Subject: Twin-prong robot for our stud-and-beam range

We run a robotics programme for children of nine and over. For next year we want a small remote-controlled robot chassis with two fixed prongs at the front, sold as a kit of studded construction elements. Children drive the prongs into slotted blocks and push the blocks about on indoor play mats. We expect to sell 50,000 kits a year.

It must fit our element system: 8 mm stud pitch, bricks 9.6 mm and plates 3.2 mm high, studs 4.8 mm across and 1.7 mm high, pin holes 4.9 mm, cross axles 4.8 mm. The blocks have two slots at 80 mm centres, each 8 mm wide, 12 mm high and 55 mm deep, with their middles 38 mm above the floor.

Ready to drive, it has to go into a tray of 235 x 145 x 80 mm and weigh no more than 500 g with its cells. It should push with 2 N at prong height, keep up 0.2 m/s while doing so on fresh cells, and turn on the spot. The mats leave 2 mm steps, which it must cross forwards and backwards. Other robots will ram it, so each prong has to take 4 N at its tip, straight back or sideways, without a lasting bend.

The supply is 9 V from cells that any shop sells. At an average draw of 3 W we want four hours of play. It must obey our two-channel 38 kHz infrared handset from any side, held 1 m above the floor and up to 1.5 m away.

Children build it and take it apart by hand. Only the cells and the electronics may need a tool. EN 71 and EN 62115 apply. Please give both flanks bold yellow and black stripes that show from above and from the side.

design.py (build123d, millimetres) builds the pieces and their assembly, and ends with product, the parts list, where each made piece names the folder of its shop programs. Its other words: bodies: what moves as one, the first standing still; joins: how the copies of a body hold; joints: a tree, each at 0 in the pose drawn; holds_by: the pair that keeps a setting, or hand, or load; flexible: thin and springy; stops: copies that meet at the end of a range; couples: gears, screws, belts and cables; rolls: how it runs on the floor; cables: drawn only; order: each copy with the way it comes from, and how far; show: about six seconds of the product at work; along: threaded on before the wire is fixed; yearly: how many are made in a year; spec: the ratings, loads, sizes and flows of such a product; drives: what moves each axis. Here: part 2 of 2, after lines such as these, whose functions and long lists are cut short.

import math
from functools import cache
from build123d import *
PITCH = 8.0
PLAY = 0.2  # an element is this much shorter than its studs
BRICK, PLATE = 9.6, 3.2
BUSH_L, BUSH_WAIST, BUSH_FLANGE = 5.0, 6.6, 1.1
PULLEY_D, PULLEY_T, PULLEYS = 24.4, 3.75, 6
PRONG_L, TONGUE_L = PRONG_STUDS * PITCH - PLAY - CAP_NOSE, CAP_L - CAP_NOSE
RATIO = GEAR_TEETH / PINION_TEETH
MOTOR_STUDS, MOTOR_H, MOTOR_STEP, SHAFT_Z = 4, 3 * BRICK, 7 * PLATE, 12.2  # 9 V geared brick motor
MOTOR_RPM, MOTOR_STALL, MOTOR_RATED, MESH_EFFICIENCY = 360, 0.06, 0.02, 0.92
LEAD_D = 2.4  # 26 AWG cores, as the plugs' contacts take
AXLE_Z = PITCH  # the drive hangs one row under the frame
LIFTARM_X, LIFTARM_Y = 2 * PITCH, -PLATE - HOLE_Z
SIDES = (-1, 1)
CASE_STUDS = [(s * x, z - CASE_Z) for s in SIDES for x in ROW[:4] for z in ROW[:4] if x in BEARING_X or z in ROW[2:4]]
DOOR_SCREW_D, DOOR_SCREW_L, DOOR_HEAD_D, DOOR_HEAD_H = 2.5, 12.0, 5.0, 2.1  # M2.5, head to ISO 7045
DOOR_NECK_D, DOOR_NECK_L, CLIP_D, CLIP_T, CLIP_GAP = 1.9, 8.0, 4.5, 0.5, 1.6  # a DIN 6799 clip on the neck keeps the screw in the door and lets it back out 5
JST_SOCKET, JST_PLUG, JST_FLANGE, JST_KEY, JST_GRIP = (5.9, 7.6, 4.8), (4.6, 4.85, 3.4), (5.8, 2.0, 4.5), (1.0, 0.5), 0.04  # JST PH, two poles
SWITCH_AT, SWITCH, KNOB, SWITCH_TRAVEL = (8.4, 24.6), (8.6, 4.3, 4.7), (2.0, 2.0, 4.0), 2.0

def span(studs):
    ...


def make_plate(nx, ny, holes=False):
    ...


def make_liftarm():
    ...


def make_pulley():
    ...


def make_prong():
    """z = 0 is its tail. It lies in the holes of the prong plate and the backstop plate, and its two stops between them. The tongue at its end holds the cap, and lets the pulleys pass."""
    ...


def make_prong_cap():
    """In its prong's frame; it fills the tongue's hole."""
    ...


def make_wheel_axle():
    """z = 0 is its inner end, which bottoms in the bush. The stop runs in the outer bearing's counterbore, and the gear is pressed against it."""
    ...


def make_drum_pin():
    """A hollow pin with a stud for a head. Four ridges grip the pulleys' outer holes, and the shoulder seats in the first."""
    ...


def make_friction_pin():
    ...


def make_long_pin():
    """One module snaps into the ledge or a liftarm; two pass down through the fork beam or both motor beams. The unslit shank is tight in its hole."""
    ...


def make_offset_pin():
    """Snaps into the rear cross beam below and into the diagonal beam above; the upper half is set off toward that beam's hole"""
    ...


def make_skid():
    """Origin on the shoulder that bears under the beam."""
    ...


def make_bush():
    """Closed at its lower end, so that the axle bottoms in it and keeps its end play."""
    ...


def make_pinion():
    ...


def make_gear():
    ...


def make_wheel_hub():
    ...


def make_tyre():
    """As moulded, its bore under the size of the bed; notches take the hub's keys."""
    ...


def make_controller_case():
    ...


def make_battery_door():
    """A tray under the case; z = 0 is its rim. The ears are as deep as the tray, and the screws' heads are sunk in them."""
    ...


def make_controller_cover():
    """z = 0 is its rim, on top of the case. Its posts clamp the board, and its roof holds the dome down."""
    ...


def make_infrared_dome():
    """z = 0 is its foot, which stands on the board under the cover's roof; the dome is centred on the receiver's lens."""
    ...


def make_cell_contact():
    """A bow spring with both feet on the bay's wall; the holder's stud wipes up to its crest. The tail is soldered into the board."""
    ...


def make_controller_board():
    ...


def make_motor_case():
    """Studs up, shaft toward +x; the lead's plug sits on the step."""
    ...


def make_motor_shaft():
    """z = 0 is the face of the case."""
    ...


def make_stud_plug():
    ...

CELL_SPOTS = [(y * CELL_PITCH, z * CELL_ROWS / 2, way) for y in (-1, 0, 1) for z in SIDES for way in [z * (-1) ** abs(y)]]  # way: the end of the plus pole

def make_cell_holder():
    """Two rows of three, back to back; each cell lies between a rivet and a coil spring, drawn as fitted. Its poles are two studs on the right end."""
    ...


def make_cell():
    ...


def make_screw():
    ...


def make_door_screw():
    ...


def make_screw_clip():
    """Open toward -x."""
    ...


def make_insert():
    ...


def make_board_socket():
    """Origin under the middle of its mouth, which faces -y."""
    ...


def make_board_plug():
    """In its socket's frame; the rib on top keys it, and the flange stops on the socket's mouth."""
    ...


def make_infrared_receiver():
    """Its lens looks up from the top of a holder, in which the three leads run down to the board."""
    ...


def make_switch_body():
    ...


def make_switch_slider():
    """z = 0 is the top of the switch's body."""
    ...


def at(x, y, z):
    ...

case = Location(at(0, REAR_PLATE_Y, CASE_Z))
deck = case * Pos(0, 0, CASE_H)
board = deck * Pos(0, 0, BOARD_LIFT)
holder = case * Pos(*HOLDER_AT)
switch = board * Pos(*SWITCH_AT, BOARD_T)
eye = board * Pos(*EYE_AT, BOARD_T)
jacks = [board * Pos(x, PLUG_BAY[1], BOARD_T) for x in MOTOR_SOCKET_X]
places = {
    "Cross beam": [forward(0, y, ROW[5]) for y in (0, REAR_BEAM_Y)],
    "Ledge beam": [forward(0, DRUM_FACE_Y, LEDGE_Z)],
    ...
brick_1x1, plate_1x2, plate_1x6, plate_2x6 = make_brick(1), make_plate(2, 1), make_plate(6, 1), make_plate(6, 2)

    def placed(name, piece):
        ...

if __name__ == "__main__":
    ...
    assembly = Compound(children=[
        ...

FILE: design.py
        *placed("Brace end brick", brick_1x1),  # Brace end brick
        *placed("Flank plate", plate_1x6),  # Flank plate
        *placed("Tie plate", plate_1x6),  # Tie plate
        *placed("Nose plate", plate_2x6),  # Nose plate
        *placed("Bulkhead plate", plate_2x6),  # Bulkhead plate
        *placed("Wall plate", make_plate(4, 2)),  # Wall plate
        *placed("Backstop plate", make_plate(4, 2, holes=True)),  # Backstop plate
        *placed("Spacer plate", plate_1x2),  # Spacer plate
        *placed("Brace plate", plate_1x2),  # Brace plate
        *placed("Prong plate", make_plate(6, 2, holes=True)),  # Prong plate
        *placed("Liftarm", make_liftarm()),  # Liftarm
        *placed("Pulley", make_pulley()),  # Pulley
        *placed("Prong", make_prong()),  # Prong
        *placed("Prong cap", make_prong_cap()),  # Prong cap
        *placed("Drum pin", make_drum_pin()),  # Drum pin
        *placed("Friction pin", make_friction_pin()),  # Friction pin
        *placed("Long pin", make_long_pin()),  # Long pin
        *placed("Offset pin", make_offset_pin()),  # Offset pin
        *placed("Skid", make_skid()),  # Skid
        *placed("Bush", make_bush()),  # Bush
        *placed("Wheel axle", make_wheel_axle()),  # Wheel axle
        *placed("Pinion", make_pinion()),  # Pinion
        *placed("Gear", make_gear()),  # Gear
        *placed("Wheel hub", make_wheel_hub()),  # Wheel hub
        *placed("Tyre", make_tyre()),  # Tyre
        *placed("Motor", make_motor_case()),  # Motor
        *placed("Motor shaft", make_motor_shaft()),  # Motor shaft
        *placed("Motor plug", make_stud_plug()),  # Motor plug
        case * make_controller_case(),  # Controller case-1
        deck * make_controller_cover(),  # Controller cover-1
        case * make_battery_door(),  # Battery door-1
        board * make_controller_board(),  # Controller board-1
        eye * make_infrared_receiver(),  # Infrared receiver-1
        eye * make_infrared_dome(),  # Infrared dome-1
        *placed("Cell contact", make_cell_contact()),  # Cell contact
        holder * make_cell_holder(),  # Cell holder-1
        *placed("Cell", make_cell()),  # Cell
        *placed("Screw", make_screw()),  # Screw
        *placed("Door screw", make_door_screw()),  # Door screw
        *placed("Screw clip", make_screw_clip()),  # Screw clip
        *placed("Insert", make_insert()),  # Insert
        *[jack * make_board_socket() for jack in jacks],  # Board socket
        *[jack * make_board_plug() for jack in jacks],  # Board plug
        switch * make_switch_body(),  # Power switch-1
        switch * Pos(SWITCH_TRAVEL / 2, 0, SWITCH[2]) * make_switch_slider(),  # Power switch slider-1
    ])

# ---- The product
BLACK, YELLOW, GREY = "#101012 plastic", "#f2cd1e plastic", "#a9b6bc plastic"
ACETAL = "acetal (POM)"

# name: folder, finish, studs along and across, height
ELEMENTS = {
    "Cross beam": ("beam_1x14", BLACK, 14, 1, BRICK),
    "Ledge beam": ("beam_1x12", BLACK, 12, 1, BRICK),
    "Diagonal beam": ("beam_1x10", BLACK, 10, 1, BRICK),
    "Motor beam": ("beam_1x8", BLACK, 8, 1, BRICK),
    "Centre beam": ("beam_1x6", BLACK, 6, 1, BRICK),
    "Sill beam": ("beam_1x4", BLACK, 4, 1, BRICK),
    "Fork beam": ("beam_1x4", YELLOW, 4, 1, BRICK),
    "Yellow stripe brick": ("beam_1x2", YELLOW, 2, 1, BRICK),
    "Black stripe brick": ("beam_1x2", BLACK, 2, 1, BRICK),
    "Bearing brick": ("beam_1x2", BLACK, 2, 1, BRICK),
    "Sill brick": ("beam_1x2", BLACK, 2, 1, BRICK),
    "Flank brick": ("brick_1x1", YELLOW, 1, 1, BRICK),
    "Brace brick": ("brick_1x2", YELLOW, 2, 1, BRICK),
    "Brace end brick": ("brick_1x1", YELLOW, 1, 1, BRICK),
    "Flank plate": ("plate_1x6", GREY, 6, 1, PLATE),
    "Tie plate": ("plate_1x6", BLACK, 6, 1, PLATE),
    "Nose plate": ("plate_2x6", GREY, 6, 2, PLATE),
    "Bulkhead plate": ("plate_2x6", BLACK, 6, 2, PLATE),
    "Wall plate": ("plate_2x4", BLACK, 4, 2, PLATE),
    "Backstop plate": ("technic_plate_2x4", YELLOW, 4, 2, PLATE),
    "Spacer plate": ("plate_1x2", YELLOW, 2, 1, PLATE),
    "Brace plate": ("plate_1x2", BLACK, 2, 1, PLATE),
    "Prong plate": ("technic_plate_2x6", YELLOW, 6, 2, PLATE),
}


def copies(*names):
    return [f"{name}-{k + 1}" for name in names for k in range(len(places[name]))]


def place_of(copy):
    name, number = copy.rsplit("-", 1)
    return places[name][int(number) - 1]


def grid(nx, ny, z, x0=0):
    return [(x0 + (i - (nx - 1) / 2) * PITCH, (j - (ny - 1) / 2) * PITCH, z) for i in range(nx) for j in range(ny)]


def stud_joins():
    """A press join wherever a stud of one copy stands in the underside of another."""
    studs = {name: grid(*sizes[2:]) for name, sizes in ELEMENTS.items()}
    studs |= {"Motor": grid(2, MOTOR_STUDS, MOTOR_H, -PITCH) + grid(2, 2, MOTOR_STEP, PITCH), "Motor plug": grid(2, 2, 2 * PLATE), "Drum pin": [(0, 0, 0)],
              "Controller case": [(x, 0, z) for x, z in CASE_STUDS]}
    sockets = {name: sizes[2:4] for name, sizes in ELEMENTS.items()} | {"Motor": (MOTOR_STUDS, MOTOR_STUDS), "Motor plug": (2, 2)}
    joins = []
    for lower_name, spots in studs.items():
        for lower in copies(lower_name):
            feet = [(place_of(lower) * Pos(*spot)).position for spot in spots]
            for upper_name, (nx, ny) in sockets.items():
                for upper in copies(upper_name):
                    base = Plane(place_of(upper))
                    if any(abs(v.Z) < 0.01 and abs(v.X) < span(nx) / 2 and abs(v.Y) < span(ny) / 2 for v in map(base.to_local_coords, feet)):
                        joins.append([upper, lower, "press"])
    return joins


def side_joins(n):
    """The joins on axles and pins of the left (1) or the right (2) side."""
    pulleys = copies("Pulley")[(n - 1) * PULLEYS:n * PULLEYS]
    pressed = [(pin, c) for pin in (f"Prong-{n}", *copies("Drum pin")[3 * n - 3:3 * n]) for c in pulleys]
    pressed += [(f"Wheel axle-{n}", f"{name}-{n}") for name in ("Gear", "Wheel hub", "Bush")]
    pressed += [(f"Motor shaft-{n}", f"Pinion-{n}"), (f"Long pin-{n}", f"Fork beam-{n}"), (f"Long pin-{n + 2}", "Motor beam-2")]
    pinned = {f"Friction pin-{n}": ("Centre beam-2", f"Liftarm-{n}"), f"Long pin-{n + 2}": ("Motor beam-1", f"Liftarm-{n}"),
              f"Friction pin-{n + 2}": ("Cross beam-1", f"Diagonal beam-{n}"), f"Offset pin-{n}": ("Cross beam-2", f"Diagonal beam-{n}")}
    snapped = [(pin, c) for pin, pair in pinned.items() for c in pair]
    snapped += [(f"Long pin-{n}", "Ledge beam-1"), (f"Skid-{n}", f"Sill beam-{n}")]
    snapped += [(f"Tyre-{n}", f"Wheel hub-{n}")]  # stretched over the flange onto the keyed bed
    snapped += [(f"Prong cap-{n}", f"Prong-{n}")]  # moulded on, and locked in the tongue's hole
    return [[*pair, "press"] for pair in pressed] + [[*pair, "snap"] for pair in snapped]


FRONT, ABOVE, BELOW = [0, -1, 0], [0, 0, 1], [0, 0, -1]


def put(names, way, travel=20):
    return [{"put": [name], "from": way, "travel": travel} for name in names]


def layers(*names):
    """These elements pressed on from the front, the hindmost first."""
    return put(sorted(copies(*names), key=lambda c: -round(place_of(c).position.Y, 1)), FRONT)


def outside(n):
    return [SIDES[n - 1], 0, 0]


def side_groups(n):
    return [
        {"group": f"wheel {n}", "steps": [{"put": [f"Wheel axle-{n}"]}, *put([f"Gear-{n}", f"Wheel hub-{n}", f"Tyre-{n}"], outside(n))]},
        {"group": f"motor {n}", "steps": [{"put": [f"Motor-{n}", f"Motor shaft-{n}"]}, *put([f"Pinion-{n}"], outside(n)), *put([f"Motor plug-{n}"], FRONT)]},
        {"group": f"prong {n}", "steps": [{"put": [f"Prong-{n}"]}, *put([f"Prong plate-{n}", *copies("Pulley")[(n - 1) * PULLEYS:n * PULLEYS], f"Prong cap-{n}"], FRONT, 110)]},  # comes in one piece
    ]


def wheel_steps(n):
    """The axle goes through both bearings from outside, and the bush onto its inner end."""
    return [*put([f"@wheel {n}"], outside(n), 50), {"put": [f"Bush-{n}"], "path": [[-SIDES[n - 1] * (BUSH_L - BUSH_FLANGE + PLAY), 0, 0], [0, -20, 0]]}]


def point(place, x=0, y=0, z=0):
    return list((place * Pos(x, y, z)).position)


def lead(jack, way):
    """A motor lead: out of its plug on the board, along the way, and down into the stud plug."""
    plug = at(*way[-1][0][:2], AXLE_Z + span(2) / 2)
    spots = [(point(jack, 0, -JST_FLANGE[1], JST_SOCKET[2] / 2), FRONT), *((list(at(*p)), d) for p, d in way), (list(plug), BELOW)]
    return {"d": LEAD_D, "finish": "black rubber", "through": [["frame", p, d] for p, d in spots]}


CHANNEL_X = -(LIFTARM_X + 6.0)  # the leads run between the left liftarm and the brace bricks
PUSH = 4  # newtons on a prong's tip, back or sideways: all that the tyres' grip gives
HANDS = {"left": 1, "right": 2}  # as seen from the front
MOTOR = "geared brick motor 9 V DC 360 rpm, 6 N cm and 0.36 A at stall, with thermistor and suppressor"
POWER_SWITCH = "slide switch SPDT C&K OS102011MS2QN1, 0.1 A 12 V"  # its legs are clipped 1 mm under the board and not drawn

product = {
    "name": "Studded twin-prong robot chassis (construction toy)",
    "yearly": 50000,
    "pieces": {
        **{name: {"folder": folder, "material": "ABS", "finish": finish} for name, (folder, finish, *_) in ELEMENTS.items()},
        "Liftarm": {"folder": "liftarm_7", "material": "ABS", "finish": BLACK},
        "Pulley": {"folder": "pulley", "material": "ABS", "finish": GREY},
        "Prong": {"folder": "axle_15", "material": ACETAL, "finish": BLACK},
        "Prong cap": {"folder": "prong_cap", "material": "rubber TPE", "finish": "black rubber"},
        "Wheel axle": {"folder": "wheel_axle", "material": ACETAL, "finish": BLACK},
        "Drum pin": {"folder": "drum_pin", "material": ACETAL, "finish": BLACK},
        "Friction pin": {"folder": "friction_pin", "material": ACETAL, "finish": BLACK},
        "Long pin": {"folder": "long_pin", "material": ACETAL, "finish": BLACK},
        "Offset pin": {"folder": "offset_pin", "material": ACETAL, "finish": BLACK},
        "Skid": {"folder": "skid", "material": ACETAL, "finish": BLACK},
        "Bush": {"folder": "bush", "material": "ABS", "finish": GREY},
        "Pinion": {"folder": "pinion_8", "material": "PA6", "finish": GREY},
        "Gear": {"folder": "gear_24", "material": ACETAL, "finish": GREY},
        "Wheel hub": {"folder": "wheel_hub", "material": "ABS", "finish": YELLOW},
        "Tyre": {"folder": "tyre", "material": "rubber NR", "finish": "black rubber"},
        "Controller case": {"folder": "controller_case", "material": "ABS", "finish": GREY},
        "Controller cover": {"folder": "controller_cover", "material": "ABS", "finish": BLACK},
        "Battery door": {"folder": "battery_door", "material": "ABS", "finish": BLACK},
        "Infrared dome": {"folder": "infrared_dome", "material": "PC", "finish": "clear"},
        "Cell contact": {"folder": "cell_contact", "material": "phosphor bronze", "finish": "nickel", "flexible": True},
        "Controller board": {"folder": "controller_board", "material": "FR4", "finish": BLACK},
        "Motor": {"bought": MOTOR, "material": "ABS", "finish": BLACK, "grams": 41},
        "Motor shaft": {"bought": MOTOR, "material": ACETAL, "finish": BLACK, "grams": 1},
        "Motor plug": {"bought": "2 x 2 stud plug of a 9 V two-core lead, 1 A", "material": "ABS", "finish": BLACK, "grams": 3},  # the contacts in its studs and the motor's are not drawn
        "Cell holder": {"bought": "battery holder 6 x AA with two nickel-plated press studs, 9 V 2.5 Ah", "material": "PP", "finish": BLACK, "grams": 18},
        "Cell": {"bought": "CELL AA", "grams": 23},
        "Screw": {"bought": "TAPPING 2.2x9.5"},
        "Door screw": {"bought": "captive pan head screw M2.5x12, cross recess, necked shank", "material": "cold-heading steel C10C", "finish": "zinc steel", "grams": 0.5,
                       "threads": [{"male": True, "d": DOOR_SCREW_D, "pitch": 0.45, "from": [0, 0, -DOOR_NECK_L], "to": [0, 0, -DOOR_SCREW_L]}]},
        "Screw clip": {"bought": "DIN6799 1.9"},
        "Insert": {"bought": "INSERT M2.5x4"},
        "Infrared receiver": {"bought": "infrared receiver 38 kHz TSOP38238, 3.3 V, top view on a 16 mm holder", "material": "PA6", "finish": BLACK, "grams": 0.8},  # its clipped legs are not drawn
        "Board socket": {"bought": "side-entry socket to JST PH sizes, two poles, through-hole, 2 A, black", "material": "PA6", "finish": BLACK, "grams": 0.2},  # its clipped legs are not drawn
        "Board plug": {"bought": "plug to JST PH sizes, two poles, 2 A, black", "material": "PA6", "finish": BLACK, "grams": 0.1},
        "Power switch": {"bought": POWER_SWITCH, "material": "steel DC01", "finish": "zinc steel", "grams": 0.5},
        "Power switch slider": {"bought": POWER_SWITCH, "material": ACETAL, "finish": BLACK, "grams": 0.1},
    },
    "bodies": {
        "frame": [],
        **{f"{hand} wheel": [f"Wheel axle-{n}", f"Gear-{n}", f"Wheel hub-{n}", f"Tyre-{n}", f"Bush-{n}"] for hand, n in HANDS.items()},
        **{f"{hand} motor shaft": [f"Motor shaft-{n}", f"Pinion-{n}"] for hand, n in HANDS.items()},
        "slider": ["Power switch slider-1"],
    },
    "joins": [*stud_joins(), *side_joins(1), *side_joins(2), ["Skid-3", "Controller case-1", "snap"],
              *([part, "Controller board-1", "solder"] for part in ("Power switch-1", "Infrared receiver-1", "Board socket-1", "Board socket-2", *copies("Cell contact"))),
              *([insert, "Controller case-1", "press"] for insert in copies("Insert")),  # melted in by their knurls
              *([f"Screw clip-{n}", f"Door screw-{n}", "snap"] for n in (1, 2)),
              *([f"Board plug-{n}", f"Board socket-{n}", "press"] for n in (1, 2))],
    "joints": [
        *({"name": f"{hand} wheel", "type": "hinge", "on": "frame", "moves": f"{hand} wheel", "at": point(place_of(f"Tyre-{n}")), "axis": [1, 0, 0]} for hand, n in HANDS.items()),
        *({"name": f"{hand} motor", "type": "hinge", "on": "frame", "moves": f"{hand} motor shaft", "at": point(place_of(f"Pinion-{n}")), "axis": [1, 0, 0]} for hand, n in HANDS.items()),
        {"name": "power", "type": "slide", "on": "frame", "moves": "slider", "at": point(switch, 0, 0, SWITCH[2]), "axis": [1, 0, 0], "range": [-SWITCH_TRAVEL, 0],
         "holds_by": ["Power switch slider-1", "Power switch-1"]},
    ],
    "stops": [{"joint": "power", "at": end, "between": ["Power switch slider-1", "Power switch-1"]} for end in (-SWITCH_TRAVEL, 0)],
    "couples": [{"follows": f"{hand} motor", "drive": f"{hand} wheel", "ratio": -RATIO, "between": [f"Pinion-{n}", f"Gear-{n}"]} for hand, n in HANDS.items()],
    "drives": [{"joint": f"{hand} wheel", "by": [f"Motor-{n}", f"Motor shaft-{n}"], "rated": round(MOTOR_RATED * RATIO * MESH_EFFICIENCY, 3),
                "peak": round(MOTOR_STALL * RATIO * MESH_EFFICIENCY, 3), "speed": MOTOR_RPM * 6 / RATIO} for hand, n in HANDS.items()],
    "rolls": {"along": FRONT, "wheels": [[f"{hand} wheel", f"Tyre-{n}"] for hand, n in HANDS.items()]},
    # Supply: six AA cells, 9 V, 0.75 A at most. The holder has no leads: its studs wipe onto the two cell contacts (J1), and resettable fuse F1 follows the plus contact at once.
    # Then come transistor Q1, and diode D1 against reversed cells. Power switch SW1 is the stop: it turns Q1 on and off and carries 0.1 mA.
    # Rail VM, 9 V 0.72 A: dual bridge U1. Bridge A feeds the left motor by J2 and its lead, bridge B the right motor by J3 and the arched lead, 0.36 A each at stall.
    # Rail 3.3 V 15 mA, from regulator U2: controller U3, infrared receiver U4 (under the dome) and the power lamp.
    # There are no brakes or encoders: the bridges short the motors to stop them. R5 to R8 make that their idle state, so when the robot is pushed, even switched off,
    # the motors wake the bridges and are shorted; suppressor D3 takes only the first two milliseconds.
    "cables": [
        lead(jacks[0], [((-25.6, 46, 33.8), FRONT), ((CHANNEL_X, 33, 33.8), FRONT), ((CHANNEL_X, 19, 33), [0, -1, -0.2]), ((CHANNEL_X, 9.6, 22), BELOW)]),
        lead(jacks[1], [((CHANNEL_X, 48, 35), [-0.1, -1, 0.35]), ((CHANNEL_X, 38, 39.5), [0, -1, 0.5]), ((-17, 22, 50), [0.85, -0.45, 0.3]), ((0, 14, 53.3), [1, -0.4, 0]), ((21, 8.5, 49.5), [1, -0.05, -0.35]),
                        ((30, 9.2, 37), BELOW)]),
    ],
    # Each lead comes with both its plugs on: the stud plug goes on with the motor, and the board plug is passed under the rear cross beam and plugged in from outside the cover.
    # The holder comes right out below, with the door off. The cover lifts off its two screws, with the frame and the drive left as they are.
    # The motors are built into the stack, and come out only when it is parted.
    "order": [
        {"group": "board", "steps": [{"put": ["Controller board-1"]}, *put(["Board socket-1", "Board socket-2", "Infrared receiver-1"], ABOVE),
                                     {"put": ["Power switch-1", "Power switch slider-1"], "from": ABOVE, "travel": 10}, *put(copies("Cell contact"), BELOW)]},
        {"group": "cells", "steps": [{"put": ["Cell holder-1"]}, *(step for cell, spot in zip(copies("Cell"), CELL_SPOTS) for step in put([cell], ABOVE if spot[1] > 0 else BELOW))]},
        {"group": "door", "steps": [{"put": ["Battery door-1"]}, *put(copies("Door screw"), BELOW), *put(["Screw clip-1"], outside(1)), *put(["Screw clip-2"], outside(2))]},
        *side_groups(1), *side_groups(2),
        {"group": "flanks", "steps": [{"put": ["Cross beam-2"]}, *put(["Flank plate-2", "Flank plate-4"], FRONT),
                                      *layers("Brace plate", "Brace end brick", "Brace brick", "Flank brick", "Black stripe brick", "Yellow stripe brick", "Backstop plate", "Spacer plate", "Tie plate")]},
        {"put": ["Controller case-1"]},
        *put([*copies("Insert"), "@board", "Infrared dome-1", "Controller cover-1", "Screw-1", "Screw-2"], ABOVE, 40),
        *put(["@cells", "@door", "Skid-3"], BELOW, 40),
        *put(copies("Bearing brick", "Motor beam"), FRONT),
        *wheel_steps(1), *wheel_steps(2),
        *put(["@motor 1", "@motor 2", "@flanks"], FRONT, 60),
        *layers("Bulkhead plate", "Wall plate"),
        *put(["Flank plate-1", "Flank plate-3", *copies("Nose plate", "Centre beam")], FRONT),
        *put([*copies("Friction pin")[:2], *copies("Long pin")[2:], *copies("Liftarm")], ABOVE),
        *({"put": [f"Board plug-{n}"], "path": [[0, -5.5, 0], [0, 0, 20]]} for n in (1, 2)),
        *put(["@prong 1", "@prong 2"], FRONT, 110),
        *put([*copies("Drum pin"), "Cross beam-1", *copies("Sill beam", "Sill brick")], FRONT, 40),
        *put(["Skid-1", "Skid-2"], BELOW),
        {"group": "ledge", "steps": [{"put": ["Ledge beam-1"]}, *put([*copies("Long pin")[:2], *copies("Fork beam")], BELOW)]},
        *put(["@ledge"], FRONT, 50),  # brought in from below, behind the prongs' caps
        *put([*copies("Friction pin")[2:], *copies("Offset pin", "Diagonal beam")], ABOVE),
    ],
    "show": [{"move": {"roll": 270}, "seconds": 2}, {"move": {"roll": 0}, "seconds": 2}, {"move": {"left wheel": 360, "right wheel": -360}, "seconds": 2}],
    "spec": {"grams": 450, "volts": 9, "watts": 3, "run_hours": 4, "use": "toy",
             "loads": [{"on": f"Prong-{n}", "newtons": PUSH, "way": way, "at": point(place_of(f"Prong-{n}"), z=PRONG_L)} for n, way in ((1, [0, 1, 0]), (2, [1, 0, 0]))]},
}
